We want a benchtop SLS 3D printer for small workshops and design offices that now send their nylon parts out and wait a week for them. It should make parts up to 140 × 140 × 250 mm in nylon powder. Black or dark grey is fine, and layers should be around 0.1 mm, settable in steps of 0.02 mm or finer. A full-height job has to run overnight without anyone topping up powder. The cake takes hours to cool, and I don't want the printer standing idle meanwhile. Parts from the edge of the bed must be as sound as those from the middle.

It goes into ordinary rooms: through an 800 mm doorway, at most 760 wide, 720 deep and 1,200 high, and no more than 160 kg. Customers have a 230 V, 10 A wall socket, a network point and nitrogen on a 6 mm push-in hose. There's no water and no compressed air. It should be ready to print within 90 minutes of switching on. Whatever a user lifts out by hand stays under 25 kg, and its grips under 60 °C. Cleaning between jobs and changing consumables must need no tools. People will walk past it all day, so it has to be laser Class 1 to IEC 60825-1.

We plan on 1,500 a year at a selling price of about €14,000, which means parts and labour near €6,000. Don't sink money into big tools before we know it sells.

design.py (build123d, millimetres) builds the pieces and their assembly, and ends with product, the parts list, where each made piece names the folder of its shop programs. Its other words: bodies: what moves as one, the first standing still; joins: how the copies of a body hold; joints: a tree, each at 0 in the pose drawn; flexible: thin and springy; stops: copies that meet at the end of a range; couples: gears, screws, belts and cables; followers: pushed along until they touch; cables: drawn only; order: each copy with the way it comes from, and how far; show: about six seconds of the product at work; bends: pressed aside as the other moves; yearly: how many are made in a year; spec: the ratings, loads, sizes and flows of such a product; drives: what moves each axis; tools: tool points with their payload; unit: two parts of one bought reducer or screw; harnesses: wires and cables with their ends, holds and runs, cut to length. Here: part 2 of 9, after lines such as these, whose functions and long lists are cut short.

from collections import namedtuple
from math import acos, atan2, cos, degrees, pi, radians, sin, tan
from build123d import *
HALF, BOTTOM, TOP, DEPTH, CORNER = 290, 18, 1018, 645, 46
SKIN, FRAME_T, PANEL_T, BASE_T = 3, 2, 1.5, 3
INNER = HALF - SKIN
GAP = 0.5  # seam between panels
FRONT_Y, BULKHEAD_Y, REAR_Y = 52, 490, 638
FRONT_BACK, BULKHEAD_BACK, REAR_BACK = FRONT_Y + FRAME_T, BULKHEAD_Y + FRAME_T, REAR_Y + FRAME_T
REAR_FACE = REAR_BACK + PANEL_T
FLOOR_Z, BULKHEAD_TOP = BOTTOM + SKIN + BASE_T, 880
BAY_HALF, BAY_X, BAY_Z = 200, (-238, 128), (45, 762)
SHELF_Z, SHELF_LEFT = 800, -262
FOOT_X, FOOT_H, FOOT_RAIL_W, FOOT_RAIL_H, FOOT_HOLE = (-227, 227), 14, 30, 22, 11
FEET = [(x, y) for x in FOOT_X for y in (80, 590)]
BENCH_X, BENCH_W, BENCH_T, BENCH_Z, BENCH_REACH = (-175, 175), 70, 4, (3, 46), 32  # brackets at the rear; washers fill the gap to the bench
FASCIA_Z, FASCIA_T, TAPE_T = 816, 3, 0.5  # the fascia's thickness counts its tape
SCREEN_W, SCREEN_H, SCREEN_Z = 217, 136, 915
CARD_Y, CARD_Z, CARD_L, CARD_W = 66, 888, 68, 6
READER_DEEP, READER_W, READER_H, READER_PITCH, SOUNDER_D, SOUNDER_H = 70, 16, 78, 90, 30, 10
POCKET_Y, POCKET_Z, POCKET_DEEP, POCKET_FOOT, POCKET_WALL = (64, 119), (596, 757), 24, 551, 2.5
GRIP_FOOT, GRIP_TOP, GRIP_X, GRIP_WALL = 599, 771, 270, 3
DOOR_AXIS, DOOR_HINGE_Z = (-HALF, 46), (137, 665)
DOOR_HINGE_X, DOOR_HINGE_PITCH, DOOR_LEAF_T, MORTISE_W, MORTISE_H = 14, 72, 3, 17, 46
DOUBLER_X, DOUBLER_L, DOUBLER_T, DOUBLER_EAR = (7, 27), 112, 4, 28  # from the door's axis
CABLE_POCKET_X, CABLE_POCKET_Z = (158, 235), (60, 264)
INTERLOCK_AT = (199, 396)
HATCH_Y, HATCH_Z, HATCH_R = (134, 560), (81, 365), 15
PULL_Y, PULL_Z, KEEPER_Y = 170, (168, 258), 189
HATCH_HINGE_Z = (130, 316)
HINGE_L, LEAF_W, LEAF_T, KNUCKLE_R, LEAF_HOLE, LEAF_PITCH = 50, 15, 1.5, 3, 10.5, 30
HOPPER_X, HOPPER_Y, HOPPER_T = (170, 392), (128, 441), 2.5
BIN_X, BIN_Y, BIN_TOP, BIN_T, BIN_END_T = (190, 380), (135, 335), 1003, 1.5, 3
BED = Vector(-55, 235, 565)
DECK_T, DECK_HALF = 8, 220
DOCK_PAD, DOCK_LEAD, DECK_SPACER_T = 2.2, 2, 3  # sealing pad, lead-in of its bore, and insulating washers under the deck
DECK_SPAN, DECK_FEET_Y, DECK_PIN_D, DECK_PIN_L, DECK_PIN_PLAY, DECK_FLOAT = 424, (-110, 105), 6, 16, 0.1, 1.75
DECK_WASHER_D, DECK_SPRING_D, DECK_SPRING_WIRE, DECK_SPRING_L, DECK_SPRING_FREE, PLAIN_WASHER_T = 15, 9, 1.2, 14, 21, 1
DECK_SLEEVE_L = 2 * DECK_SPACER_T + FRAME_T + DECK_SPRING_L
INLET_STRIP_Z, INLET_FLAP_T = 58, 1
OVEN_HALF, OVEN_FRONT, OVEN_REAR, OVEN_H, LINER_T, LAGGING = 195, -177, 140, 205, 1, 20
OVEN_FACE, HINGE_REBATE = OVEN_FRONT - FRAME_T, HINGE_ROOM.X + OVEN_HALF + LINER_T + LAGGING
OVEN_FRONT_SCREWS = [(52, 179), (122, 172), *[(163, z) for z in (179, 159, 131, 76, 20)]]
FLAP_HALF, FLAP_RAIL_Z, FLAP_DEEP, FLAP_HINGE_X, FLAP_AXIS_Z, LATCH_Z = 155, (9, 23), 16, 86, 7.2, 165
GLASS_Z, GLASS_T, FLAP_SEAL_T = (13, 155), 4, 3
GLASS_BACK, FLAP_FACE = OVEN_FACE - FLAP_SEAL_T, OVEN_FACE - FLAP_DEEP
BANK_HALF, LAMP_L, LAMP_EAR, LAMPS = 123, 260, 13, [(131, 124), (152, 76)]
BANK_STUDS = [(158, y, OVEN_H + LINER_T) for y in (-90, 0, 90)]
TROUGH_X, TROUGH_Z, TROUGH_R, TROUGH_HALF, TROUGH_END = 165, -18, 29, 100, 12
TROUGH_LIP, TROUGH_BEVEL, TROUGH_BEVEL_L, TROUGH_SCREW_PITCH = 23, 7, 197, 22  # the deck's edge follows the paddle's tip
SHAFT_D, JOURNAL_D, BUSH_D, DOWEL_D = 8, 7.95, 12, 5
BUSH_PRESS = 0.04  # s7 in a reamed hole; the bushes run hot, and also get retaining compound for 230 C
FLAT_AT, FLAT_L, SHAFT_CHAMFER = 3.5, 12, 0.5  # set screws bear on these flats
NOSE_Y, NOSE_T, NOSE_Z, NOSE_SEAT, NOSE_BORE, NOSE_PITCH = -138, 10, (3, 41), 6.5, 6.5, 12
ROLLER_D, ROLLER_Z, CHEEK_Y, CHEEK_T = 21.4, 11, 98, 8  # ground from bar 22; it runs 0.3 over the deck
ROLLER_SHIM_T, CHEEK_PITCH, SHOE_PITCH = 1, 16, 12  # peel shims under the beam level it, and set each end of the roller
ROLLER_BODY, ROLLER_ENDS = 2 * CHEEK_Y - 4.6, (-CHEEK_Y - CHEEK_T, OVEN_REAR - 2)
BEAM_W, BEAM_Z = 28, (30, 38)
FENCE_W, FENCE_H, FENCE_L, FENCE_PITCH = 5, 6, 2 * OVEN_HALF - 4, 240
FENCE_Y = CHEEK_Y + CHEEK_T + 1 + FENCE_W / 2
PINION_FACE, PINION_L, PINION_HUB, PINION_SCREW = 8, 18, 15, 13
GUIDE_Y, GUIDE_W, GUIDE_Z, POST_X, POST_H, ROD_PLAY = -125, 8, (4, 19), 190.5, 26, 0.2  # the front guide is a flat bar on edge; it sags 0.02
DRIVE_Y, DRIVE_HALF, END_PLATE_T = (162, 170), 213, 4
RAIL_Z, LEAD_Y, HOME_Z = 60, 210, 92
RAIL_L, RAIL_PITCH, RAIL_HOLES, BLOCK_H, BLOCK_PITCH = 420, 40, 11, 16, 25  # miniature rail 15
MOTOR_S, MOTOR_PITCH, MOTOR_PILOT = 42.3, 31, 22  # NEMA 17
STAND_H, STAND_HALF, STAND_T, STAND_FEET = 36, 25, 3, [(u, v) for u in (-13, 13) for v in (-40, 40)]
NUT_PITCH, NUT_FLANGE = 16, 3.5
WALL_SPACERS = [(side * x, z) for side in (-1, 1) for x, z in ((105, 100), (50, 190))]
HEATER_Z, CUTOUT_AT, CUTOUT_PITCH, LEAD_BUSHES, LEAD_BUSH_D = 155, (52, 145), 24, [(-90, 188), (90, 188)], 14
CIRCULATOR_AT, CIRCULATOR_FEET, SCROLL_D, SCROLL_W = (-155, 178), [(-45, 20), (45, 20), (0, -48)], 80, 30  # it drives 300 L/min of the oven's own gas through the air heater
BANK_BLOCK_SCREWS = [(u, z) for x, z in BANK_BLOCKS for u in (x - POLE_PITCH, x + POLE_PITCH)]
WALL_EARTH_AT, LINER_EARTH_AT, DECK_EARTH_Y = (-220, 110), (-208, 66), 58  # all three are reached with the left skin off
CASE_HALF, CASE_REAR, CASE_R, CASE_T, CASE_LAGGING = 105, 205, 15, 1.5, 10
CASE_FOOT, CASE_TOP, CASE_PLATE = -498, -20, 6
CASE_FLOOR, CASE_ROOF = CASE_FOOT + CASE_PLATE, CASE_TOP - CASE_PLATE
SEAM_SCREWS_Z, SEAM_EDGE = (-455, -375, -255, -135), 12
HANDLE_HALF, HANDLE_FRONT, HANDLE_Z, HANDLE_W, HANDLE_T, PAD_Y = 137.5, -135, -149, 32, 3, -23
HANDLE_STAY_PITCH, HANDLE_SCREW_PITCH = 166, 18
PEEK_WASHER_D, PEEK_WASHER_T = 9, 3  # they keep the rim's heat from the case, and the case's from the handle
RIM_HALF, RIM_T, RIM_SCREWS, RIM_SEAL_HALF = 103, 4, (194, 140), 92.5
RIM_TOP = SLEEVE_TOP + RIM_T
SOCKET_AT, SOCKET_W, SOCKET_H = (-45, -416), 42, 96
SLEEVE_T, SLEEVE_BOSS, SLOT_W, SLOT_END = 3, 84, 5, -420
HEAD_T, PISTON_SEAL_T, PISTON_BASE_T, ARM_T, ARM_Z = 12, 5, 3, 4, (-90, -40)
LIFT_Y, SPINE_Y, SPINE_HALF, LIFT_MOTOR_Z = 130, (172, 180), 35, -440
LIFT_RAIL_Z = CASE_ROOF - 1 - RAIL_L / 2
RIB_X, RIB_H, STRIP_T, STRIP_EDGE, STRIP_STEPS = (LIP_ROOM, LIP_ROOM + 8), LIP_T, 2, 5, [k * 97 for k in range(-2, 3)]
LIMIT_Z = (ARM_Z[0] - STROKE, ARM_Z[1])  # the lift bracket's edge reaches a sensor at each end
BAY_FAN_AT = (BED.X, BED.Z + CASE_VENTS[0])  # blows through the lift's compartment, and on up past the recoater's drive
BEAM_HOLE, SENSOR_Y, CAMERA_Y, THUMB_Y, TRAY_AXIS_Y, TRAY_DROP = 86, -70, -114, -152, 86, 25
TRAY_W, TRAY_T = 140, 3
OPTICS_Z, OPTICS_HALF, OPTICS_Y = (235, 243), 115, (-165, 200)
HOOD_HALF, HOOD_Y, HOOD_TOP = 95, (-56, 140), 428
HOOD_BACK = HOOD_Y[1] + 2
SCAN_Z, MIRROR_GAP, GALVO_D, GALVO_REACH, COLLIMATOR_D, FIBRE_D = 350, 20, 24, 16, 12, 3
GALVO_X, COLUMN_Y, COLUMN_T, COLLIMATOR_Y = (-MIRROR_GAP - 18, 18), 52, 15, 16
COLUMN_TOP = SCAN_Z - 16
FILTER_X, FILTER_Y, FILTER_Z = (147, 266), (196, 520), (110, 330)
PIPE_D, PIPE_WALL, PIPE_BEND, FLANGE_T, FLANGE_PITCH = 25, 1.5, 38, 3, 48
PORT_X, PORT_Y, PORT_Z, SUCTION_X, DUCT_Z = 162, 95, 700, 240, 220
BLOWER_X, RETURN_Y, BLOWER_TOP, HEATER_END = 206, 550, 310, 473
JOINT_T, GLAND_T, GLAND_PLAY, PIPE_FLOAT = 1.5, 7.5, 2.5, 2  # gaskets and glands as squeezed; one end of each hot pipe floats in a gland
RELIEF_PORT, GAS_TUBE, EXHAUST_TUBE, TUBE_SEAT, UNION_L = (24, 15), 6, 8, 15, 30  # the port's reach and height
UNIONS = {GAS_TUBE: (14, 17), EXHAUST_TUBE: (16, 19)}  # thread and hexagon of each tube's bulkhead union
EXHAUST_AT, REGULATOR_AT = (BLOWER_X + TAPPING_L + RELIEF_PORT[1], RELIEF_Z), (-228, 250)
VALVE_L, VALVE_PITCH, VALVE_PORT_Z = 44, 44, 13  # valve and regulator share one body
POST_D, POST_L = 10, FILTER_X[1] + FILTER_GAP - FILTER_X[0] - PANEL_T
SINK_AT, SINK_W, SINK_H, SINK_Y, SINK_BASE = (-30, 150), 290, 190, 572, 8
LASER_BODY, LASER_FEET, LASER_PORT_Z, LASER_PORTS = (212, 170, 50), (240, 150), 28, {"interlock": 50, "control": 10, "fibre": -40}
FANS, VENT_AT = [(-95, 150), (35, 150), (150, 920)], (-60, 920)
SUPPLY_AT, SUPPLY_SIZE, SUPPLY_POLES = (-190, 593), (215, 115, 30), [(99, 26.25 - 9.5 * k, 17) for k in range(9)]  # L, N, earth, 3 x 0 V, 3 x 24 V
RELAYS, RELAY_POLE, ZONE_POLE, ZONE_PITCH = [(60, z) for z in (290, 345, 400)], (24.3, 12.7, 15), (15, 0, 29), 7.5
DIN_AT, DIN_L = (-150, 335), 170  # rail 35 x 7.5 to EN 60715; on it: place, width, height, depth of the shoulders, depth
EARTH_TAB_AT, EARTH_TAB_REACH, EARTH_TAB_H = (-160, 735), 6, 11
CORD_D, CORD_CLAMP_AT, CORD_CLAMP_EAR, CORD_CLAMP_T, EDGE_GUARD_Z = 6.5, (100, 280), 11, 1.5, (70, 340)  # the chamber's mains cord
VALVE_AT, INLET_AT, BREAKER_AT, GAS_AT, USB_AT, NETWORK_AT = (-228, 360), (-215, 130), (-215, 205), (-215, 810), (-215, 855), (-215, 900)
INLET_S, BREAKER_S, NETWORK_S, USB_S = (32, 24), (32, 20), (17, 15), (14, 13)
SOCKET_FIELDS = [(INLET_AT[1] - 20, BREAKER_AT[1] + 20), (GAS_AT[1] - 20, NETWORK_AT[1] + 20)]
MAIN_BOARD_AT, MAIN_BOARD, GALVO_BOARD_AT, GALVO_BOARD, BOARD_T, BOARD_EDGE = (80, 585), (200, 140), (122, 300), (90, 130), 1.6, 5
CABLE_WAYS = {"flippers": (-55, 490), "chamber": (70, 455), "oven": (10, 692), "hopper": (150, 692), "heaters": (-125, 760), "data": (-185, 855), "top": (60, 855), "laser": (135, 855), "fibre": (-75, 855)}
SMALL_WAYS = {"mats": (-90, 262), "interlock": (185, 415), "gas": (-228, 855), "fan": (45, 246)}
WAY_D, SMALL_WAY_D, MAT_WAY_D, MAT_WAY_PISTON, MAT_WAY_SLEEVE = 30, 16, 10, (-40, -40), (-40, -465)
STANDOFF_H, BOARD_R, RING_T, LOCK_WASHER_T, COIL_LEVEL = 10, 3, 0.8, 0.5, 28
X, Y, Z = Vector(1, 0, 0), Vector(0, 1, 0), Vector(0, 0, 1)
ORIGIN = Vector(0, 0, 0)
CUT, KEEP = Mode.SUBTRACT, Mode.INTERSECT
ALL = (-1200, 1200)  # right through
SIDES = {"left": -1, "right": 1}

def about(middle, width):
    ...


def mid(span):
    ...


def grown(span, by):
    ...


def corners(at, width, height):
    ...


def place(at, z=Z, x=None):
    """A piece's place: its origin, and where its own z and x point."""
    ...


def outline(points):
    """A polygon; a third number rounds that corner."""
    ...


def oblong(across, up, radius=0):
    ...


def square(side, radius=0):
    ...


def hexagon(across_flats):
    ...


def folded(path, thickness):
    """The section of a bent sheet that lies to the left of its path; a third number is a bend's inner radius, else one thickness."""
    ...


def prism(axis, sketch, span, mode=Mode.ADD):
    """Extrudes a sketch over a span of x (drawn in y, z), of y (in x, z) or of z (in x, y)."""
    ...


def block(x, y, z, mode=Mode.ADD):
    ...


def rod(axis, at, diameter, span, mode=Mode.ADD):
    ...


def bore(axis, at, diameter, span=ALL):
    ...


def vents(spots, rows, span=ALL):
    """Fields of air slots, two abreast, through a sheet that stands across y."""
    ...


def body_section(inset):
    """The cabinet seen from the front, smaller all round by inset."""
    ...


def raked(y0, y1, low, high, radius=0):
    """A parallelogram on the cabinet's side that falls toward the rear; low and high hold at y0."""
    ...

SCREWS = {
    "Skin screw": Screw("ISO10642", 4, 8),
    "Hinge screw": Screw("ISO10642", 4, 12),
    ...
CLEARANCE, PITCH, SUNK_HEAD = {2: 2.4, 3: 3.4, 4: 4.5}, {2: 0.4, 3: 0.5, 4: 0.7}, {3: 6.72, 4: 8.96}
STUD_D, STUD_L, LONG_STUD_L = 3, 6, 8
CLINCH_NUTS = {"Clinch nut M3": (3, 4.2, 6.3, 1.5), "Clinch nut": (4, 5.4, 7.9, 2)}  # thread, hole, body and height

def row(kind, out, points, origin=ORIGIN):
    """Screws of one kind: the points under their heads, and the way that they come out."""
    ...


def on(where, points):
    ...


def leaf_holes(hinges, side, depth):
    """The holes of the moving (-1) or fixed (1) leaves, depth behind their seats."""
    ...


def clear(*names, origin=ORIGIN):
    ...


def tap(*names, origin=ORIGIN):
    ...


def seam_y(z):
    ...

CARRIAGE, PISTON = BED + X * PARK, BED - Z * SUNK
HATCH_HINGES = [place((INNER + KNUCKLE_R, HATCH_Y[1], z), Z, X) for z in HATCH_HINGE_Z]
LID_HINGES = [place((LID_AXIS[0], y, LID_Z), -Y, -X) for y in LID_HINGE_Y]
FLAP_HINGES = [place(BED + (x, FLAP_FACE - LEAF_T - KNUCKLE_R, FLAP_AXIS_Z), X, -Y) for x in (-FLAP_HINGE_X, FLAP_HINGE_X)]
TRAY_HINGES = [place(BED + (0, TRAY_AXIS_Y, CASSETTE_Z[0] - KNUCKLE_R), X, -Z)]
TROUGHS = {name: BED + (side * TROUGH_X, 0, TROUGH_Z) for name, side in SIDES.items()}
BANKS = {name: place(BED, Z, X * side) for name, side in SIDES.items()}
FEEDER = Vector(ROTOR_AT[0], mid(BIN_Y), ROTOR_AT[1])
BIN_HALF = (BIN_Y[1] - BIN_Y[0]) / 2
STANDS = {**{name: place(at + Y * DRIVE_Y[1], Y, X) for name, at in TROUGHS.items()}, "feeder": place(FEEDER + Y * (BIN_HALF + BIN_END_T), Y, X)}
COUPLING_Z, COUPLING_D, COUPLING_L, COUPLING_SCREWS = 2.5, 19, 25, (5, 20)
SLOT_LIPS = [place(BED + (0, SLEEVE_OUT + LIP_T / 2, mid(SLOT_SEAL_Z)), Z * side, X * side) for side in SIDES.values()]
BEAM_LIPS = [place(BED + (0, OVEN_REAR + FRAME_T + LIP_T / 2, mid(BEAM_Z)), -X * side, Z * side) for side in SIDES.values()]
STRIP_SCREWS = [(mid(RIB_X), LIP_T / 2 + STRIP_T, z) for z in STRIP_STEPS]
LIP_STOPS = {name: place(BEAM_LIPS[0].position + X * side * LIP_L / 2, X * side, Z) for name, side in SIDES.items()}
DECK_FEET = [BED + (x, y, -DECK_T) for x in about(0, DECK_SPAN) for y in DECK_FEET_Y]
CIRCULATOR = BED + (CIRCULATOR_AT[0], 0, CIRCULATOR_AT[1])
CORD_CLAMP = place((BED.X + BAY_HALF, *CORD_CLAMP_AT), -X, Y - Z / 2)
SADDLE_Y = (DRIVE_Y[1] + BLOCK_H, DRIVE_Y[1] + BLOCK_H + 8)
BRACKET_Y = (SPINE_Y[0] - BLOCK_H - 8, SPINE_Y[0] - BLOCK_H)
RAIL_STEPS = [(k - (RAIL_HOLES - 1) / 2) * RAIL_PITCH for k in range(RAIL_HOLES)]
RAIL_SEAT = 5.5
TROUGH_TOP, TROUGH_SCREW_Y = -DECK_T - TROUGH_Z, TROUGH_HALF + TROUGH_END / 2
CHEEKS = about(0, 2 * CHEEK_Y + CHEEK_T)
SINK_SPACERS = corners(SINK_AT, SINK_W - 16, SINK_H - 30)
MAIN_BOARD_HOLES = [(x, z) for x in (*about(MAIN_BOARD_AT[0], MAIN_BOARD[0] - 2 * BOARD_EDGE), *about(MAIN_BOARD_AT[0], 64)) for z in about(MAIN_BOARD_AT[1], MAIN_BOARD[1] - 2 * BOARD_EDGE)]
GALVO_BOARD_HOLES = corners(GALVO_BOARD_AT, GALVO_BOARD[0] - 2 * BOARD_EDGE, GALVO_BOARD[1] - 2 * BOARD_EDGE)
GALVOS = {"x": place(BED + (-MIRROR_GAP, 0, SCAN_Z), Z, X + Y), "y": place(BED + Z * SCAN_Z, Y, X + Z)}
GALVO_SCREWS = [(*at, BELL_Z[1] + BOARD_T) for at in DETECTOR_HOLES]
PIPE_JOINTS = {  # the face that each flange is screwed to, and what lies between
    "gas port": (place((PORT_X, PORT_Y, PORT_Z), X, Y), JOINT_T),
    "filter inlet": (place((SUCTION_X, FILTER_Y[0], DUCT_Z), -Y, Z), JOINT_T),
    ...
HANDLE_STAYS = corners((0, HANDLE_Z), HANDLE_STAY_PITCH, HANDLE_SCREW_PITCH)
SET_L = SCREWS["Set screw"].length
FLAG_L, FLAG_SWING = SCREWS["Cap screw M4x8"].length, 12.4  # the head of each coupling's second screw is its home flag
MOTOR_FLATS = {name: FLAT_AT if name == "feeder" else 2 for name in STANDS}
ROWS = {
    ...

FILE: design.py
    "cord clamp": row("Panel screw", -X, on(CORD_CLAMP, [(CORD_CLAMP_EAR, 0, 2 * CORD_CLAMP_T)])),
    # enclosure
    "deck": row("Cap screw M4x8", Z, [(x, y, LINER_T) for x in about(0, DECK_SPAN) for y in (-138, -40, 40, 125)], BED),
    "deck feet": row("Cap screw M4x30", -Z, DECK_FEET, -Z * (DECK_SLEEVE_L + PLAIN_WASHER_T)),
    "deck earth": row("Panel screw", -X, [(-DECK_HALF - RING_T - LOCK_WASHER_T, DECK_EARTH_Y, -DECK_T / 2)], BED),  # its seat is masked
    "beam strips": row("Cap screw M3x8", Y, [p for lip in BEAM_LIPS for p in on(lip, STRIP_SCREWS)]),
    "oven front": row("Small screw", -Y, [(side * x, OVEN_FACE, z) for side in (-1, 1) for x, z in OVEN_FRONT_SCREWS], BED),
    "inlet strip": row("Small screw", -X, [(OVEN_HALF - INLET_FLAP_T - PANEL_T, y, INLET_STRIP_Z) for y in (-90, -30, 30, 90)], BED),
    "flap hinges": row("Cap screw M3x25", -Y, leaf_holes(FLAP_HINGES, 1, 0)),
    "flap rail": row("Small screw", -Y, leaf_holes(FLAP_HINGES, -1, 0)),
    "glazing": row("Long set screw", -Y, [(x, FLAP_FACE, mid((GLASS_Z[0], FLAP_RAIL_Z[1]))) for x in (-135, -45, 45, 135)], BED),
    "collar": row("Small screw", -Z, [(x, y, OVEN_H) for x in about(0, 138) for y in (-150, -40, 55)], BED),
    "tray hinge": row("Cap screw M3x20", -Z, leaf_holes(TRAY_HINGES, 1, 0)),
    "drive plate": row("Cap screw M4x30", Y, [(x, DRIVE_Y[1], -DECK_T / 2) for x in (-90, -30, 30, 90)], BED),
    "wall spacers": row("Cap screw M4x16", Y, [(x, DRIVE_Y[1], z) for x, z in WALL_SPACERS], BED),
    "rear wall": row("Panel screw", -Y, [(x, OVEN_REAR, z) for x, z in WALL_SPACERS], BED),
    "air heater": row("Cap screw M4x12", Y, [(0, DRIVE_Y[1] + DECK_SPACER_T + 2, z) for z in about(HEATER_Z, 60)], BED),
    "circulator": row("Cap screw M4x12", Y, [(x, DRIVE_Y[1] + DECK_SPACER_T + 2, z) for x, z in CIRCULATOR_FEET], CIRCULATOR),
    "cut-out": row("Small screw", Y, [(CUTOUT_AT[0], OVEN_REAR + FRAME_T + 0.5, z) for z in about(CUTOUT_AT[1], CUTOUT_PITCH)], BED),
    "bank blocks": row("Cap screw M3x12", -Y, [(x, OVEN_REAR - 6, z) for x, z in BANK_BLOCK_SCREWS], BED),
    # recoater
    "rack": row("Hopper screw", Y, [(x, OVEN_REAR + FRAME_T, 25.5) for x in (-180, -60, 60, 180)], BED),
    "recoater rail": row("Cap screw M3x12", Y, [(x, DRIVE_Y[1] + RAIL_SEAT, RAIL_Z) for x in RAIL_STEPS], BED),
    "saddle": row("Cap screw M3x12", Y, [(x, SADDLE_Y[1], z) for x, z in corners((0, RAIL_Z), BLOCK_PITCH, BLOCK_PITCH)], CARRIAGE),
    "beam": row("Plate screw", -Z, [(x, mid(SADDLE_Y), BEAM_Z[0]) for x in about(0, 12)], CARRIAGE),
    "cheeks": row("Plate screw", Z, [(x, y, BEAM_Z[1]) for x in about(0, CHEEK_PITCH) for y in CHEEKS], CARRIAGE),
    "shoe": row("Plate screw", Z, [(0, y, BEAM_Z[1]) for y in about(GUIDE_Y, SHOE_PITCH)], CARRIAGE),
    "nose": row("Cap screw M3x12", -Y, [(x, NOSE_Y - NOSE_SEAT, mid(BEAM_Z)) for x in about(0, NOSE_PITCH)], CARRIAGE),
    "fences": row("Cap screw M3x12", -Z, [(x, y, -DECK_T) for x, y in corners((0, 0), FENCE_PITCH, 2 * FENCE_Y)], BED),
    "posts": row("Cap screw M4x16", -Z, [(x, y, -DECK_T) for x, y in corners((0, GUIDE_Y), 2 * POST_X, 16)], BED),
    "guide rod": row("Set screw", Z, [(POST_X, GUIDE_Y, GUIDE_Z[1] + SET_L)], BED),
    "recoater nut": row("Cap screw M3x12", X, [(5 + NUT_FLANGE, LEAD_Y, z) for z in about(RAIL_Z, NUT_PITCH)], CARRIAGE),
    "recoater motor": row("Cap screw M3x8", -X, [(DRIVE_HALF, y, z) for y, z in corners((LEAD_Y, RAIL_Z), MOTOR_PITCH, MOTOR_PITCH)], BED),
    "pinion": row("Set screw", X, [(FLAT_AT + SET_L, ROLLER_ENDS[1] - PINION_SCREW, ROLLER_Z)], CARRIAGE),
    # build chamber
    "sleeve": row("Plate screw", Z, [(x, y, RIM_TOP) for x, y in corners((0, 0), 2 * SLEEVE_BOSS, 2 * SLEEVE_BOSS)], BED),
    "chamber rim": row("Hinge screw", Z, [(x, y, RIM_TOP) for x, y in corners((0, 0), *RIM_SCREWS)], BED),
    "spine top": row("Plate screw", Z, [(x, mid(SPINE_Y), CASE_TOP) for x in about(0, 42)], BED),
    "spine foot": row("Plate screw", -Z, [(x, mid(SPINE_Y), CASE_FOOT) for x in about(0, 50)], BED),
    "lift rail": row("Cap screw M3x12", -Y, [(0, SPINE_Y[0] - RAIL_SEAT, LIFT_RAIL_Z + z) for z in RAIL_STEPS], BED),
    "lift motor plate": row("Cap screw M4x16", Y, [(x, SPINE_Y[1], LIFT_MOTOR_Z + 4) for x in about(0, 50)], BED),
    "lift motor": row("Cap screw M3x12", Z, [(x, y, LIFT_MOTOR_Z + 8) for x, y in corners((0, LIFT_Y), MOTOR_PITCH, MOTOR_PITCH)], BED),
    "limit plates": row("Cap screw M3x8", X, [(SPINE_HALF + FRAME_T, mid(SPINE_Y), z) for at in LIMIT_Z for z in about(at, 12)], BED),
    "lift nut": row("Cap screw M3x12", -Z, [(0, y, ARM_Z[0] - NUT_FLANGE) for y in about(LIFT_Y, NUT_PITCH)], PISTON),
    "lift bracket": row("Cap screw M3x12", -Y, [(x, BRACKET_Y[0], z) for x, z in corners((0, mid(ARM_Z)), BLOCK_PITCH, BLOCK_PITCH)], PISTON),
    "lift arm": row("Cap screw M4x12", -X, [(-ARM_T / 2, 105, z) for z in grown(ARM_Z, -9)], PISTON),
    "piston": row("Piston screw", Z, [(x, y, 0) for x, y in corners((0, 0), 124, 124)], PISTON),
    "seal strips": row("Cap screw M3x8", Y, [p for lip in SLOT_LIPS for p in on(lip, STRIP_SCREWS)]),
    "case front": row("Small screw", -Y, [(x, -CASE_HALF, z) for x in (-60, 60) for z in (CASE_FOOT + 3.5, CASE_ROOF + 3)], BED),
    "case rear": row("Small screw", Y, [(x, CASE_REAR, z) for x in (-60, 60) for z in (CASE_FOOT + 3.5, CASE_ROOF + 3)], BED),
    "stays inside": row("Long panel screw", Y, [(x, CASE_T - CASE_HALF, z) for x, z in HANDLE_STAYS], BED),
    "stays outside": row("Skin screw", -Y, [(x, HANDLE_FRONT, z) for x, z in HANDLE_STAYS], BED),
    "chamber socket": row("Small screw", -Y, [(SOCKET_AT[0], -CASE_HALF, z) for z in about(SOCKET_AT[1], SOCKET_H + 20)], BED),
    "chamber earth": row("Short panel screw", Z, [(75, 160, CASE_FLOOR + RING_T)], BED),
    # optics
    "optics plate": row("Cap screw M4x12", Z, [(x, y, OPTICS_Z[1]) for x in (-100, 100) for y in grown(OPTICS_Y, -12)], BED),
    "optics hood": row("Panel screw", Z, [(x, y, OPTICS_Z[1] + PANEL_T) for x in about(0, 2 * HOOD_HALF + 22) for y in grown(HOOD_Y, -20)], BED),
    "hood back": row("Panel screw", Z, [(x, HOOD_BACK + 14, OPTICS_Z[1] + FRAME_T) for x in about(0, 150)], BED),
    "galvo column": row("Plate screw", -Z, [(x, COLUMN_Y + COLUMN_T / 2, OPTICS_Z[0]) for x in grown(GALVO_X, -10)], BED),
    "galvo block": row("Long plate screw", Y, [(x, COLUMN_Y + COLUMN_T, COLUMN_TOP - 8) for x in grown(GALVO_X, -10)], BED),
    "x galvo": row("Set screw", -X, [(-MIRROR_GAP - GALVO_D / 2 - SET_L, 0, SCAN_Z + GALVO_REACH + 8)], BED),
    "y galvo": row("Set screw", X, [(GALVO_D / 2 + SET_L, GALVO_REACH + 18, SCAN_Z)], BED),
    "collimator": row("Set screw", -X, [(-MIRROR_GAP - COLLIMATOR_D / 2 - SET_L, GALVO_REACH + 18, SCAN_Z)], BED),
    "camera": row("Small screw", Z, [(x, CAMERA_Y, OPTICS_Z[1] + 2) for x in about(0, 44)], BED),
    # gas circuit
    "filter box": row("Panel screw", X, [(FILTER_X[0] + PANEL_T, y, z) for y in grown(FILTER_Y, -40) for z in grown(FILTER_Z, -35)]),
    "blower": row("Panel screw", -Y, [(x, FILTER_Y[1] - PANEL_T, z) for x, z in corners((BLOWER_X, DUCT_Z), 66, 66)]),
    **{name: row("Long panel screw" if gap == JOINT_T else "Cap screw M4x16", face.z_axis.direction, on(face, [(x, 0, gap + FLANGE_T) for x in about(0, FLANGE_PITCH)]))
       for name, (face, gap) in PIPE_JOINTS.items()},
    "valve": row("Panel screw", Z, [(x, at[1], SHELF_Z + 2) for at in (VALVE_AT, REGULATOR_AT) for x in about(at[0], VALVE_PITCH)]),
    # electrics
    "sink spacers": row("Panel screw", -Y, [(x, BULKHEAD_Y, z) for x, z in SINK_SPACERS]),
    "sink": row("Cap screw M4x16", Y, [(x, SINK_Y + SINK_BASE, z) for x, z in SINK_SPACERS]),
    "laser": row("Cap screw M4x12", -Y, [(x, SINK_Y - 7, z) for x, z in corners(SINK_AT, *LASER_FEET)]),
    "supply": row("Short panel screw", -Y, [(x, BULKHEAD_Y, z) for x, z in corners(SUPPLY_AT, 50, 150)]),
    "din rail": row("Panel screw", Y, [(x, BULKHEAD_BACK + 1, DIN_AT[1]) for x in about(DIN_AT[0], DIN_L - 14)]),
    "relays": row("Panel screw", Y, [(x, BULKHEAD_BACK + 3, at[1]) for at in RELAYS for x in about(at[0], 47.6)]),
    "main board": row("Small screw", Y, [(x, BULKHEAD_Y + STANDOFF_H + BOARD_T, z) for x, z in MAIN_BOARD_HOLES]),
    "galvo board": row("Small screw", Z, [(x, y, SHELF_Z - BASE_T + STANDOFF_H + BOARD_T) for x, y in GALVO_BOARD_HOLES]),
    "fans": row("Panel screw", Y, [(x, REAR_FACE, z) for at in FANS for x, z in corners(at, 105, 105)]),
    "bay fan": row("Panel screw", Y, [(x, BULKHEAD_BACK, z) for x, z in corners(BAY_FAN_AT, 105, 105)]),
    "mains sockets": row("Small screw", Y, [(x, REAR_BACK, at[1]) for at in (INLET_AT, BREAKER_AT) for x in about(at[0], 42)]),
    "data sockets": row("Small screw", Y, [(x, REAR_BACK, at[1]) for at in (NETWORK_AT, USB_AT) for x in about(at[0], 42)]),
}
for name, side in SIDES.items():
    ROWS |= {
        f"{name} visor front": row("Skin screw", X * side, [(side * HALF, 22, z) for z in (819, 956)]),
        f"{name} visor rear": row("Skin screw", X * side, [(side * HALF, 120, z) for z in (762, 956)]),
        f"{name} trough": row("Plate screw", Z, [(x, y, -TROUGH_Z) for x, y in corners((0, 0), TROUGH_SCREW_PITCH, 2 * TROUGH_SCREW_Y)], TROUGHS[name]),
        f"{name} trough +": row("Small screw", X, [(TROUGH_R + LINER_T, y, TROUGH_TOP / 2) for y in about(0, 2 * TROUGH_SCREW_Y)], TROUGHS[name]),
        f"{name} trough -": row("Small screw", -X, [(-TROUGH_R - LINER_T, y, TROUGH_TOP / 2) for y in about(0, 2 * TROUGH_SCREW_Y)], TROUGHS[name]),
        f"{name} lamps": row("Small screw", Y, [(side * (x + LAMP_EAR), BANK_HALF + PANEL_T + 2, z) for x, z in LAMPS], BED),
        f"{name} lip stop": row("Small screw", X * side, on(LIP_STOPS[name], [(x, 0, PANEL_T) for x in about(0, 2 * mid(RIB_X))])),
        f"{name} end plate": row("Cap screw M4x12", X * side, [(side * (DRIVE_HALF + END_PLATE_T), mid(DRIVE_Y), z) for z in about(RAIL_Z, 28)], BED),
        f"{name} case front": row("Small screw", X * side, [(side * CASE_HALF, y, CASE_ROOF + 3) for y in (0, 110)], BED),
        f"{name} case rear": row("Small screw", X * side, [(side * CASE_HALF, 160, CASE_ROOF + 3)], BED),
        f"{name} seam": row("Small screw", X * side, [(side * CASE_HALF, seam_y(z) + SEAM_EDGE, z) for z in SEAM_SCREWS_Z], BED),
        f"{name} seam foot": row("Small screw", X * side, [(side * CASE_HALF, seam_y(CASE_FOOT) - SEAM_EDGE, SEAM_SCREWS_Z[0])], BED),
        f"{name} handle": row("Long panel screw", -X * side, [(side * (CASE_HALF - CASE_T), 76, z) for z in about(HANDLE_Z, HANDLE_SCREW_PITCH)], BED),
    }

for name, stand in STANDS.items():
    ROWS |= {
        f"{name} stand": row("Small screw", Y, on(stand, [(u, v, STAND_T) for u, v in STAND_FEET])),
        f"{name} motor": row("Small screw", -Y, on(stand, [(u, v, STAND_H - STAND_T) for u, v in corners((0, 0), MOTOR_PITCH, MOTOR_PITCH)])),
        f"{name} coupling": row("Set screw", X, on(stand, [(FLAT_AT + SET_L, 0, COUPLING_Z + COUPLING_SCREWS[0])])),
        f"{name} flag": row("Cap screw M4x8", X, on(stand, [(MOTOR_FLATS[name] + FLAG_L, 0, COUPLING_Z + COUPLING_SCREWS[1])])),
    }
ROWS |= {f"{name} detector": row("Cap screw M2x16", at.z_axis.direction, on(at, GALVO_SCREWS)) for name, at in GALVOS.items()}

# Studs: their feet, and how far from there each nut sits. Clinch studs lie flush in their sheet and are painted with it
STUDS = {
    "hatch": (row("Aluminium stud", -X, leaf_holes(HATCH_HINGES, -1, 0)), LEAF_T),
    "skin": (row("Aluminium stud", -X, leaf_holes(HATCH_HINGES, 1, 0)), LEAF_T),
    "lid": (row("Long clinch stud", X, leaf_holes(LID_HINGES, -1, -HOPPER_T)), HOPPER_T + LEAF_T),
    "rim": (row("Long clinch stud", X, leaf_holes(LID_HINGES, 1, -HOPPER_T)), HOPPER_T + LEAF_T),
    "screen": (row("Long clinch stud", Y, [(x, FASCIA_T, z) for x, z in corners((0, SCREEN_Z), SCREEN_W + 36, SCREEN_H - 16)]), FRAME_T + 1.5),
    "tray": (row("Long clinch stud", Z, leaf_holes(TRAY_HINGES, -1, -TRAY_T)), TRAY_T + LEAF_T),
    "banks": (row("Clinch stud", -Z, [p for bank in BANKS.values() for p in on(bank, BANK_STUDS)]), 2 * LINER_T),
    "panel earth": (row("Clinch stud", -Y, [(EARTH_TAB_AT[0], REAR_FACE, EARTH_TAB_AT[1])]), PANEL_T + RING_T),  # its seat is masked
}
STUD_ROWS = {name: studs for name, (studs, _) in STUDS.items()}
NUT_ROWS = {name: row("Stud nut", studs.out, studs.points, studs.out * grip) for name, (studs, grip) in STUDS.items()}

# Sheet up to 2 thick takes clinch nuts: how far from the screws' heads they sit, and in which sheets
CLINCHED = {
    **dict.fromkeys(("left skin", "top left", "left visor rear"), (SKIN + FRAME_T, "Left frame")),
    **dict.fromkeys(("right skin", "right visor rear"), (SKIN + FRAME_T, "Right frame")),
    **dict.fromkeys(("left visor front", "right visor front"), (SKIN + FRAME_T, "Fascia carrier")),
    **dict.fromkeys(("roof front", "roof rear"), (2 * FRAME_T, "Roof beam")),
    **dict.fromkeys(("left handle", "right handle"), (CASE_T + PEEK_WASHER_T + HANDLE_T, "Chamber handle")),
    **{f"{name} {part}": (2 * CASE_T, f"Seam strap-{k}") for k, name in enumerate(SIDES, 1) for part in ("seam", "seam foot")},
    "left trim": (PANEL_T + 2 * FRAME_T, "Left frame"), "right trim": (PANEL_T + 2 * FRAME_T, "Right frame"), "right trim inner": (PANEL_T + FRAME_T, "Front frame"),
    "rear panel": (PANEL_T + 2 * FRAME_T, "Left frame", "Right frame"), "rear panel ends": (PANEL_T + FRAME_T, "Rear frame"),
    "bench brackets": (BENCH_T + PANEL_T + FRAME_T, "Rear frame"),
    "apron": (HOPPER_T + SKIN + FRAME_T, "Right frame"), "top": (SKIN + FRAME_T, "Roof beam"), "hopper rim": (HOPPER_T + BIN_T, "Bin wall"),
    "shelf front": (BASE_T + FRAME_T, "Front frame"), "shelf rear": (BASE_T + FRAME_T, "Bulkhead"), "din rail": (1 + FRAME_T, "Bulkhead"), "relays": (3 + FRAME_T, "Bulkhead"),
    "door liner": (PANEL_T + FRAME_T, "Door stiffener"), "door stile": (PANEL_T + FRAME_T, "Door stile"), "door grip": (GRIP_WALL + PANEL_T, "Door face"),
    "magnet": (3 + PANEL_T, "Door liner"), "tongue": (2 + PANEL_T, "Door liner"),
    "cord clamp": (2 * CORD_CLAMP_T + FRAME_T, "Right bay wall"), "filter box": (PANEL_T + FRAME_T, "Right bay wall"),
    "oven front": (FRAME_T + PANEL_T, "Liner front"), "cut-out": (0.5 + FRAME_T, "Oven rear wall"), "bank blocks": (6 + FRAME_T, "Oven rear wall"),
    "inlet strip": (PANEL_T + INLET_FLAP_T + LINER_T, "Oven liner"),
    "left lamps": (2 + PANEL_T, "Lamp end plate-2"), "right lamps": (2 + PANEL_T, "Lamp end plate-4"), "filter inlet": (FLANGE_T + JOINT_T + PANEL_T, "Filter box"),
}
CLINCH_ROWS = {}
for name, (grip, *sheets) in CLINCHED.items():
    kind, points, out = ROWS[name]
    share = len(points) // len(sheets)
    for k, sheet in enumerate(sheets):
        CLINCH_ROWS[name, sheet] = row("Clinch nut" if SCREWS[kind].d == 4 else "Clinch nut M3", -out, points[k * share:(k + 1) * share], -out * grip)


def nut_holes(sheet, origin=ORIGIN):
    for (_, owner), (kind, points, out) in CLINCH_ROWS.items():
        if owner == sheet:
            with Locations(*[place(p - origin, out) for p in points]):
                Cylinder(CLINCH_NUTS[kind][1] / 2, 2 * BASE_T + 1, mode=CUT)


# Tie points: each is a bridge between two slots in a sheet
Tie = namedtuple("Tie", "sheet at out along")
TIES = {
    **{name: Tie("Bulkhead", Vector(x, BULKHEAD_BACK, z), Y, along) for name, (x, z, along) in {
        "mains 1": (-215, 240, Z), "mains 2": (-245, 330, Z), "mains 3": (-245, 410, Z), "dc 1": (-70, 570, Z), "dc 2": (-45, 345, Z),
        "heat 1": (-140, 410, X), "heat 2": (-55, 410, X), "heat 3": (-110, 520, Z), "heat 4": (-110, 600, Z), "heat 5": (-110, 680, Z),
        "low 1": (135, 450, Z), "low 2": (135, 375, Z), "low 3": (135, 320, Z), "low 4": (135, 265, Z), "low 5": (88, 250, X), "top 1": (60, 710, Z), "top 2": (60, 755, Z),
        "fibre 1": (250, 470, Z), "fibre 2": (250, 600, Z), "fibre 3": (250, 720, Z), "fibre 4": (150, 786, X), "fibre 5": (30, 786, X)}.items()},
    **{name: Tie("Bulkhead", Vector(x, BULKHEAD_Y, z), -Y, along) for name, (x, z, along) in {
        "left flipper": (-130, 490, X), "right flipper": (20, 490, X), "chamber 1": (70, 372, Z), "mats 1": (5, 262, X), "mats 2": (104, 275, (X + Z).normalized()),
        "oven 1": (85, 735, X), "oven 2": (160, 735, X), "oven 3": (-50, 668, X), "oven 4": (-128, 668, X), "hopper 1": (220, 692, X),
        "heat 6": (-50, 778, X), "heat 7": (5, 768, X), "heat 8": (85, 768, X)}.items()},
    **{f"bay {k}": Tie("Right bay wall", Vector(BED.X + BAY_HALF, y, 350), -X, Y) for k, y in enumerate((430, 330, 230, 130), 1)},
    **{f"switch {k}": Tie("Right bay wall", Vector(BED.X + BAY_HALF + FRAME_T, y, 400), X, Y) for k, y in enumerate((450, 305, 160), 1)},
    **{name: Tie("Optics shelf", Vector(x, y, SHELF_Z), Z, along) for name, (x, y, along) in {
        "top 3": (69, 400, Y), "top 4": (69, 260, Y), "top 5": (69, 120, Y), "valve 1": (-20, 455, X), "valve 2": (-140, 455, X),
        "data 1": (-184, 370, Y), "data 2": (-184, 280, Y), "data 3": (-184, 190, Y), "sensors": (110, 180, Y)}.items()},
}
# Stick-on tie mounts, where a sheet can't be slotted
MOUNT_S, MOUNT_H = 12.5, 4
MOUNTS = {
    **{f"bin {k}": Tie("Bin rear", Vector(x, BIN_Y[1] + BIN_END_T, z), Y, Z) for k, (x, z) in enumerate(((268, 715), (268, 810), (268, 905), (272, 600)), 1)},
    **{f"laser {k}": Tie("Laser module", Vector(x, SINK_Y - 14, SINK_AT[1] + LASER_BODY[1] / 2), Z, X) for k, x in enumerate((60, -60), 1)},
    "sounder": Tie("Fascia carrier", Vector(165, FASCIA_T + FRAME_T, 840), Y, (X - Z).normalized()),
    "bonding": Tie("Left frame", Vector(FRAME_T - INNER, 346, 574), X, Y),
    "feeder": Tie("Feeder motor", FEEDER + (MOTOR_S / 2, BIN_HALF + BIN_END_T + STAND_H + 46, 0), X, Y),
}
# Screwed saddles with PEEK ties, in the warm build chamber
TIE_SADDLE_T, TIE_SADDLE_EAR = 1.6, 6
TIE_SADDLES = {
    **{f"case {k}": Tie("Chamber base", BED + (x, y, CASE_FLOOR), Z, along) for k, (x, y, along) in enumerate((
        (47, -95, X), (95, -30, Y), (55, 104, X), (-12, 100, X), (-95, 35, Y), (-40, 45, Y), (95, 45, Y)), 1)},
    **{f"spine {k}": Tie("Lift spine", BED + (22, SPINE_Y[1], z), Y, Z) for k, z in enumerate(range(-418, -90, 106), 1)},
}
for sheet, out in (("Chamber base", Z), ("Lift spine", Y)):
    ROWS[f"{sheet.lower()} ties"] = row("Small screw", out, [tie.at + tie.along * TIE_SADDLE_EAR for tie in TIE_SADDLES.values() if tie.sheet == sheet], out * TIE_SADDLE_T)


def make_tie_saddle():
    with BuildPart() as saddle:
        prism("z", oblong((-4, TIE_SADDLE_EAR + 4), about(0, 8), 1.5), (0, TIE_SADDLE_T))
        block(about(0, 6), about(0, 4), (0, MOUNT_H))
        block(about(0, 3.5), ALL, (TIE_SADDLE_T, 3), CUT)
        bore("z", (TIE_SADDLE_EAR, 0), CLEARANCE[3])
    return saddle.part


def make_tie_mount():
    with BuildPart() as mount:
        prism("z", square(MOUNT_S, 1.5), (0, 1.6))
        block(about(0, 7), about(0, 4), (0, MOUNT_H))
        block(about(0, 4), ALL, (1.6, 3), CUT)
    return mount.part


def tie_slots(sheet):
    with Locations(*[place(tie.at, tie.out, tie.along) for tie in TIES.values() if tie.sheet == sheet]):
        with GridLocations(1, 8, 1, 2):
            Box(6, 3, 2 * BASE_T, mode=CUT)


def seats(kind, rows=ROWS):
    return [place(p, r.out) for r in rows.values() if r.kind == kind for p in r.points]


def make_screw(kind):
    standard, d, length = SCREWS[kind]
    head, height, key = {("ISO4762", 2): (3.8, 2, 1.5), ("ISO4762", 3): (5.5, 3, 2.5), ("ISO4762", 4): (7, 4, 3), ("ISO7380", 3): (5.7, 1.65, 2), ("ISO7380", 4): (7.6, 2.2, 2.5),
                         ("ISO10642", 3): (SUNK_HEAD[3], 0, 2), ("ISO10642", 4): (SUNK_HEAD[4], 0, 2.5), ("ISO4026", 4): (4, 0, 2)}[standard, d]
    top = {"ISO4762": [(d / 2, 0), (head / 2, 0), (head / 2, height, d / 10)],
           "ISO7380": [(d / 2, 0), (head / 2, 0), (head / 2, 0.15 * height), (0.4 * head, 0.7 * height, d / 2), (0.22 * head, height)],
           "ISO10642": [(d / 2, (d - head) / 2), (head / 2, 0)],
           "ISO4026": [(d / 2, 0)]}[standard]
    with BuildPart() as screw:
        revolve(Plane.XZ * outline([(0, -length), (0.39 * d, -length), (d / 2, 0.11 * d - length), *top, (0, height)]), Axis.Z)
        prism("z", hexagon(key), (height - 0.4 * d, height), CUT)
    return screw.part


def make_nut(d, across_flats, height):
    with BuildPart() as nut:
        prism("z", hexagon(across_flats), (0, height))
        bore("z", (0, 0), d)
    return nut.part


def make_sleeve(outside, inside, length):
    with BuildPart() as sleeve:
        rod("z", (0, 0), outside, (0, length))
        bore("z", (0, 0), inside)
    return sleeve.part


def make_stud(length=STUD_L, diameter=STUD_D):
    with BuildPart() as stud:
        rod("z", (0, 0), diameter, (0, length))
        chamfer(stud.edges().sort_by(Axis.Z)[-1], 0.35)
    return stud.part


def stud_holes(name, origin=ORIGIN):
    with Locations(*[place(p - origin, STUD_ROWS[name].out) for p in STUD_ROWS[name].points]):
        Cylinder(STUD_D / 2, STUD_L, mode=CUT)


def make_toothed_washer():
    with BuildPart() as washer:  # DIN 6797 A
        rod("z", (0, 0), 8, (0, LOCK_WASHER_T))
        bore("z", (0, 0), 4.3)
        with PolarLocations(4, 8):
            Box(2, 1.2, 4 * LOCK_WASHER_T, mode=CUT)
    return washer.part


def make_filter_post():
    with BuildPart() as post:
        rod("z", (0, 0), POST_D, (0, POST_L))
        bore("z", (0, 0), 4, (POST_L - 21, POST_L))
    return post.part


def make_thumb_screw():
    with BuildPart() as screw:
        rod("z", (0, 0), 4, (-20, 0))
        rod("z", (0, 0), 8, (0, 6))
        rod("z", (0, 0), 16, (6, 9.5))
    return screw.part


def make_bush():
    with BuildPart() as bush:
        rod("z", (0, 0), BUSH_D + BUSH_PRESS, (-6, 0))
        rod("z", (0, 0), 16, (0, 2))
        bore("z", (0, 0), SHAFT_D)
    return bush.part


def make_shaft_seal():
    """Its lip looks toward +z, into the powder."""
    shaft, seat = JOURNAL_D / 2, (BUSH_D + 0.08) / 2
    with BuildPart() as seal:
        revolve(Plane.XZ * outline([(shaft + 0.2, -3), (seat, -3), (seat, 0), (seat - 0.5, 0), (seat - 0.6, -2), (shaft + 0.7, -2), (shaft + 0.5, 0), (shaft, 0), (shaft, -1)]), Axis.Z)
    return seal.part


def make_dowel(length, diameter=DOWEL_D):
    with BuildPart() as pin:
        rod("z", (0, 0), diameter, (0, length))
        chamfer(pin.edges().filter_by(GeomType.CIRCLE), diameter / 10)
    return pin.part


def make_barrel(diameter, length):
    """A threaded sensor or lamp that looks toward +z from z = 0; its lead leaves by a boot at the back."""
    with BuildPart() as barrel:
        rod("z", (0, 0), diameter, (-length, 0))
        chamfer(barrel.edges().filter_by(GeomType.CIRCLE), 0.5)
        rod("z", (0, 0), 5, (-length - 3, -length))
    return barrel.part


def make_hinge_leaf(side):
    """The moving (-1) or fixed (1) leaf of a cranked butt hinge; the fixed one carries the pin."""
    knuckles = [(-HINGE_L / 2, -10.1), (10.1, HINGE_L / 2)] if side > 0 else [(-10, 10)]
    with BuildPart() as leaf:
        block((-KNUCKLE_R - LEAF_T, -KNUCKLE_R), (side * 0.5, side * LEAF_W), about(0, HINGE_L))
        for span in knuckles:
            rod("z", (0, 0), 2 * KNUCKLE_R, span)
            block((-KNUCKLE_R, 0), (side * 0.5, side * 2), span)
        if side > 0:
            rod("z", (0, 0), 2.4, about(0, HINGE_L))
        else:
            bore("z", (0, 0), 2.5)
        for z in about(0, LEAF_PITCH):
            bore("x", (side * LEAF_HOLE, z), CLEARANCE[3])
    return leaf.part


def knuckle_notches(hinges, origin=ORIGIN):
    with Locations(*[Pos(-origin) * hinge for hinge in hinges]):
        Box(10, 2 * KNUCKLE_R + 1, HINGE_L + 1, mode=CUT)


# ---------------------------------------------------------------- frame

def make_base_plate():
    with BuildPart() as plate:
        block(about(0, 2 * (HALF - CORNER)), (FRONT_BACK, REAR_Y), (FLOOR_Z - BASE_T, FLOOR_Z))
        for foot in FEET:
            bore("z", foot, FOOT_HOLE)
        tap("guides", "chamber stop", "detent")
    return plate.part


def make_foot_rail():
    with BuildPart() as rail:
        left, right = about(0, FOOT_RAIL_W)
        prism("y", folded([(left, FOOT_RAIL_H), (left, 0), (right, 0), (right, FOOT_RAIL_H)], BASE_T), (FRONT_BACK, REAR_Y))
        for _, y in FEET[:2]:
            bore("z", (0, y), FOOT_HOLE)
    return rail.part


def hinge_mortises(run_out=0):
    outer, inner = about(DOOR_HINGE_X + 2 - HALF, MORTISE_W)
    for z in DOOR_HINGE_Z:
        prism("y", oblong((outer - run_out, inner), about(z, MORTISE_H), 2), ALL, CUT)


def make_front_frame():
    with BuildPart() as frame:
        prism("y", body_section(SKIN + 0.3), (FRONT_Y, FRONT_BACK))
        prism("y", oblong(BAY_X, BAY_Z, 6), ALL, CUT)
        prism("y", oblong((-220, 220), (840, 985), 15), ALL, CUT)  # way for the screen's cables
        prism("y", oblong(CABLE_POCKET_X, CABLE_POCKET_Z, 4), ALL, CUT)
        block(about(INTERLOCK_AT[0], 24), ALL, about(INTERLOCK_AT[1], 10), CUT)
        hinge_mortises()
        nut_holes("Front frame")
        clear("left trim", "right trim", "hinge to frame", "interlock", "roof front")
    return frame.part


def make_rear_frame():
    with BuildPart() as frame:
        prism("y", body_section(SKIN + 0.3), (REAR_Y, REAR_BACK))
        prism("y", body_section(28), ALL, CUT)
        for field in SOCKET_FIELDS:  # the sockets stay wired when the rear panel comes off
            prism("y", oblong((10 - HALF, INLET_AT[0] + 38), grown(field, 8), 6), (REAR_Y, REAR_BACK))
        for at, size in ((INLET_AT, INLET_S), (BREAKER_AT, BREAKER_S), (NETWORK_AT, NETWORK_S), (USB_AT, USB_S)):
            prism("y", oblong(about(at[0], size[0] + GAP), about(at[1], size[1] + GAP)), ALL, CUT)
        prism("y", oblong((EXHAUST_AT[0] - 20, HALF - 10), about(EXHAUST_AT[1], 40), 6), (REAR_Y, REAR_BACK))
        for at, tube in ((GAS_AT, GAS_TUBE), (EXHAUST_AT, EXHAUST_TUBE)):
            bore("y", at, UNIONS[tube][0] + GAP)
        nut_holes("Rear frame")
        clear("rear panel", "roof rear", "mains sockets", "data sockets")
    return frame.part


def side_channel(side):
    path = [(side * (INNER - 22), FRONT_BACK), (side * INNER, FRONT_BACK), (side * INNER, REAR_Y), (side * (INNER - 22), REAR_Y)]
    prism("z", folded(path[::side], FRAME_T), (BOTTOM + CORNER, TOP - CORNER))


def make_left_frame():
    with BuildPart() as frame:
        side_channel(-1)
        for y in ((85, 325), (367, 470), (512, 595)):
            for z in ((100, 352), (400, 708), (785, 935)):
                prism("x", oblong(y, z, 15), (-HALF, 0), CUT)
        for z in DOOR_HINGE_Z:
            block(ALL, (0, FRONT_BACK + 6), about(z, MORTISE_H), CUT)
        clear("hinge to frame")
        nut_holes("Left frame")
    return frame.part


def make_hinge_doubler():
    """Bridges a hinge's mortise behind the frame and takes its screws; the ears lead the door's moment into the side frame."""
    low, high = about(0, DOUBLER_L)
    with BuildPart() as bracket:
        prism("x", folded([(DOUBLER_EAR, high), (0, high), (0, low), (DOUBLER_EAR, low)], DOUBLER_T), DOUBLER_X)
        for z in about(0, DOUBLER_L - DOUBLER_T):
            block((SKIN + FRAME_T, DOUBLER_X[0]), (2.5 * DOUBLER_T, DOUBLER_EAR), about(z, DOUBLER_T))
        for z in about(0, DOOR_HINGE_PITCH):
            bore("y", (DOOR_HINGE_X, z), 4)
    return bracket.part


def card_slot():
    with BuildSketch(mode=Mode.PRIVATE) as slot:
        with Locations((CARD_Y, CARD_Z)):
            SlotOverall(CARD_L, CARD_W, rotation=90)
    prism("x", slot.sketch, (INNER - READER_DEEP + 8, HALF), CUT)


def make_right_frame():
    lip = 7  # the hatch shuts against it
    front, rear, (low, high), latch = HATCH_Y[0] + lip, FILTER_Y[1] + 3, grown(HATCH_Z, -lip), grown(PULL_Z, 22)
    wall, (under, over) = BULKHEAD_Y - FRAME_T, grown(FILTER_Z, 6)  # behind the bulkhead the opening passes the filter cover, and no more
    with BuildPart() as frame:
        side_channel(1)
        prism("x", outline([(front, low, 8), (wall, low, 8), (wall, under), (rear, under, 3), (rear, over, 3), (wall, over), (wall, high, 8), (front, high, 8),
                            (front, latch[1]), (front + 16, latch[1]), (front + 16, latch[0]), (front, latch[0])]), ALL, CUT)
        block(ALL, (HATCH_Y[0] - 2, PULL_Y + 2), grown(PULL_Z, 2), CUT)
        for z in HATCH_HINGE_Z:
            block(ALL, about(HATCH_Y[1], 2 * LEAF_W + 4), about(z, HINGE_L + 4), CUT)
        block(ALL, (HOPPER_Y[0] - 1, 462), (539, TOP), CUT)  # the bin passes through
        prism("x", raked(*grown(POCKET_Y, POCKET_WALL + GAP), POCKET_Z[0] - 3, POCKET_Z[1] + 6.5), (INNER - 10, HALF), CUT)
        card_slot()
        clear("hatch latch", "card reader")
        nut_holes("Right frame")
    return frame.part


def bay_wall(side, foot):
    x, top = BED.X + side * BAY_HALF, BED.Z - DECK_T - DECK_SPACER_T
    prism("y", folded([(x + side * 22, top), (x, top), *foot][::side], FRAME_T), (FRONT_BACK + 3, BULKHEAD_Y))
    block((x, x + side * FRAME_T), (FRONT_BACK, FRONT_BACK + 3), (70, top - 8))
    for at in DECK_FEET:
        bore("z", (at.X, at.Y), DECK_PIN_D + 2 * DECK_FLOAT, (top - FRAME_T, top))
    with BuildSketch(Plane((BED.X + side * DECK_SPAN / 2, BED.Y, top)), mode=Mode.PRIVATE) as seat:
        if side > 0:
            Circle((DECK_PIN_D + DECK_PIN_PLAY) / 2)
        else:
            SlotOverall(DECK_PIN_D + 2 * DECK_FLOAT, DECK_PIN_D + DECK_PIN_PLAY)
    extrude(seat.sketch, -FRAME_T, mode=CUT)


def make_left_bay_wall():
    x = BED.X - BAY_HALF
    with BuildPart() as wall:
        bay_wall(-1, [(x, FLOOR_Z + FRAME_T), (FOOT_X[0] - FOOT_RAIL_W / 2, FLOOR_Z + FRAME_T)])
    return wall.part


def make_right_bay_wall():
    x = BED.X + BAY_HALF
    with BuildPart() as wall:
        bay_wall(1, [(x, FLOOR_Z), (x + 22, FLOOR_Z)])
        tie_slots("Right bay wall")
        nut_holes("Right bay wall")
    return wall.part


def make_cord_clamp():
    """The cord runs along y; the screw draws the loop shut on its jacket."""
    axis = (0, CORD_D / 2 + CORD_CLAMP_T)
    with BuildPart() as clip:
        rod("y", axis, CORD_D + 2 * CORD_CLAMP_T, about(0, 12))
        block((0, CORD_CLAMP_EAR + 5), about(0, 12), (0, 2 * CORD_CLAMP_T))
        bore("y", axis, CORD_D - 0.2)
        bore("z", (CORD_CLAMP_EAR, 0), CLEARANCE[4])
    return clip.part


def make_edge_guard():
    """Covers the frame's edge where the chamber's cables pass it"""
    with BuildPart() as guard:
        prism("z", oblong((BAY_X[1] - 2, BAY_X[1] + 6), grown((FRONT_Y, FRONT_BACK), 1.2), 1), EDGE_GUARD_Z)
        block((BAY_X[1], HALF), (FRONT_Y, FRONT_BACK), ALL, CUT)
    return guard.part


def make_bulkhead():
    """It closes round the filter box, so that the hatch opens on nothing live."""
    half, step, (under, over) = INNER - FRAME_T, BED.X + BAY_HALF + FRAME_T, grown(FILTER_Z, 6)
    with BuildPart() as plate:
        prism("y", outline([(CORNER - HALF, FLOOR_Z), (HALF - CORNER, FLOOR_Z), (half, BOTTOM + CORNER), (half, under), (step, under), (step, over), (half, over),
                            (half, BULKHEAD_TOP), (-half, BULKHEAD_TOP), (-half, BOTTOM + CORNER)]), (BULKHEAD_Y, BULKHEAD_BACK))
        for side in SIDES.values():
            block((side * (FOOT_X[1] - FOOT_RAIL_W / 2 - GAP), side * HALF), ALL, (0, FLOOR_Z + FOOT_RAIL_H + GAP), CUT)
        vents([(mid(FILTER_X), 76)], 5)  # air for the gas cooler
        bore("y", BAY_FAN_AT, 116)
        bore("y", (BED.X, BED.Z + HEATER_Z), 74)
        for spots, diameter in ((CABLE_WAYS.values(), WAY_D), (SMALL_WAYS.values(), SMALL_WAY_D), (MAIN_BOARD_HOLES, 4.2)):
            for at in spots:
                bore("y", at, diameter)
        tie_slots("Bulkhead")
        clear("sink spacers", "supply", "bay fan")
        nut_holes("Bulkhead")
    return plate.part


def make_roof_beam():
    top, (left, right) = TOP - SKIN, (-90, 50)
    with BuildPart() as beam:
        prism("y", folded([(right, top - 16), (right, top), (left, top), (left, top - 16)], FRAME_T), (FRONT_BACK + 8, REAR_Y - 8))
        for y, way in ((FRONT_BACK, 1), (REAR_Y, -1)):
            prism("x", folded([(y + way * 10, top), (y, top), (y, top - 22)][::way], FRAME_T), (left + 8, right - 8))
        nut_holes("Roof beam")
    return beam.part


def make_optics_shelf():
    under, right = SHELF_Z - BASE_T, BIN_X[0] - BIN_T
    with BuildPart() as shelf:
        prism("x", folded([(FRONT_BACK, SHELF_Z + 28), (FRONT_BACK, under), (BULKHEAD_Y, under), (BULKHEAD_Y, SHELF_Z + 28)], BASE_T), (SHELF_LEFT, right - 10))
        prism("y", folded([(right - 12, under), (right, under), (right, SHELF_Z + 50)], BASE_T), BIN_Y)
        prism("z", oblong(about(BED.X, 156), (BED.Y - 165, BED.Y + 113), 6), (under, SHELF_Z), CUT)
        for at in GALVO_BOARD_HOLES:
            bore("z", at, 4.2)
        tie_slots("Optics shelf")
        clear("shelf front", "shelf rear")
        tap("bin", "optics plate", "valve")
    return shelf.part
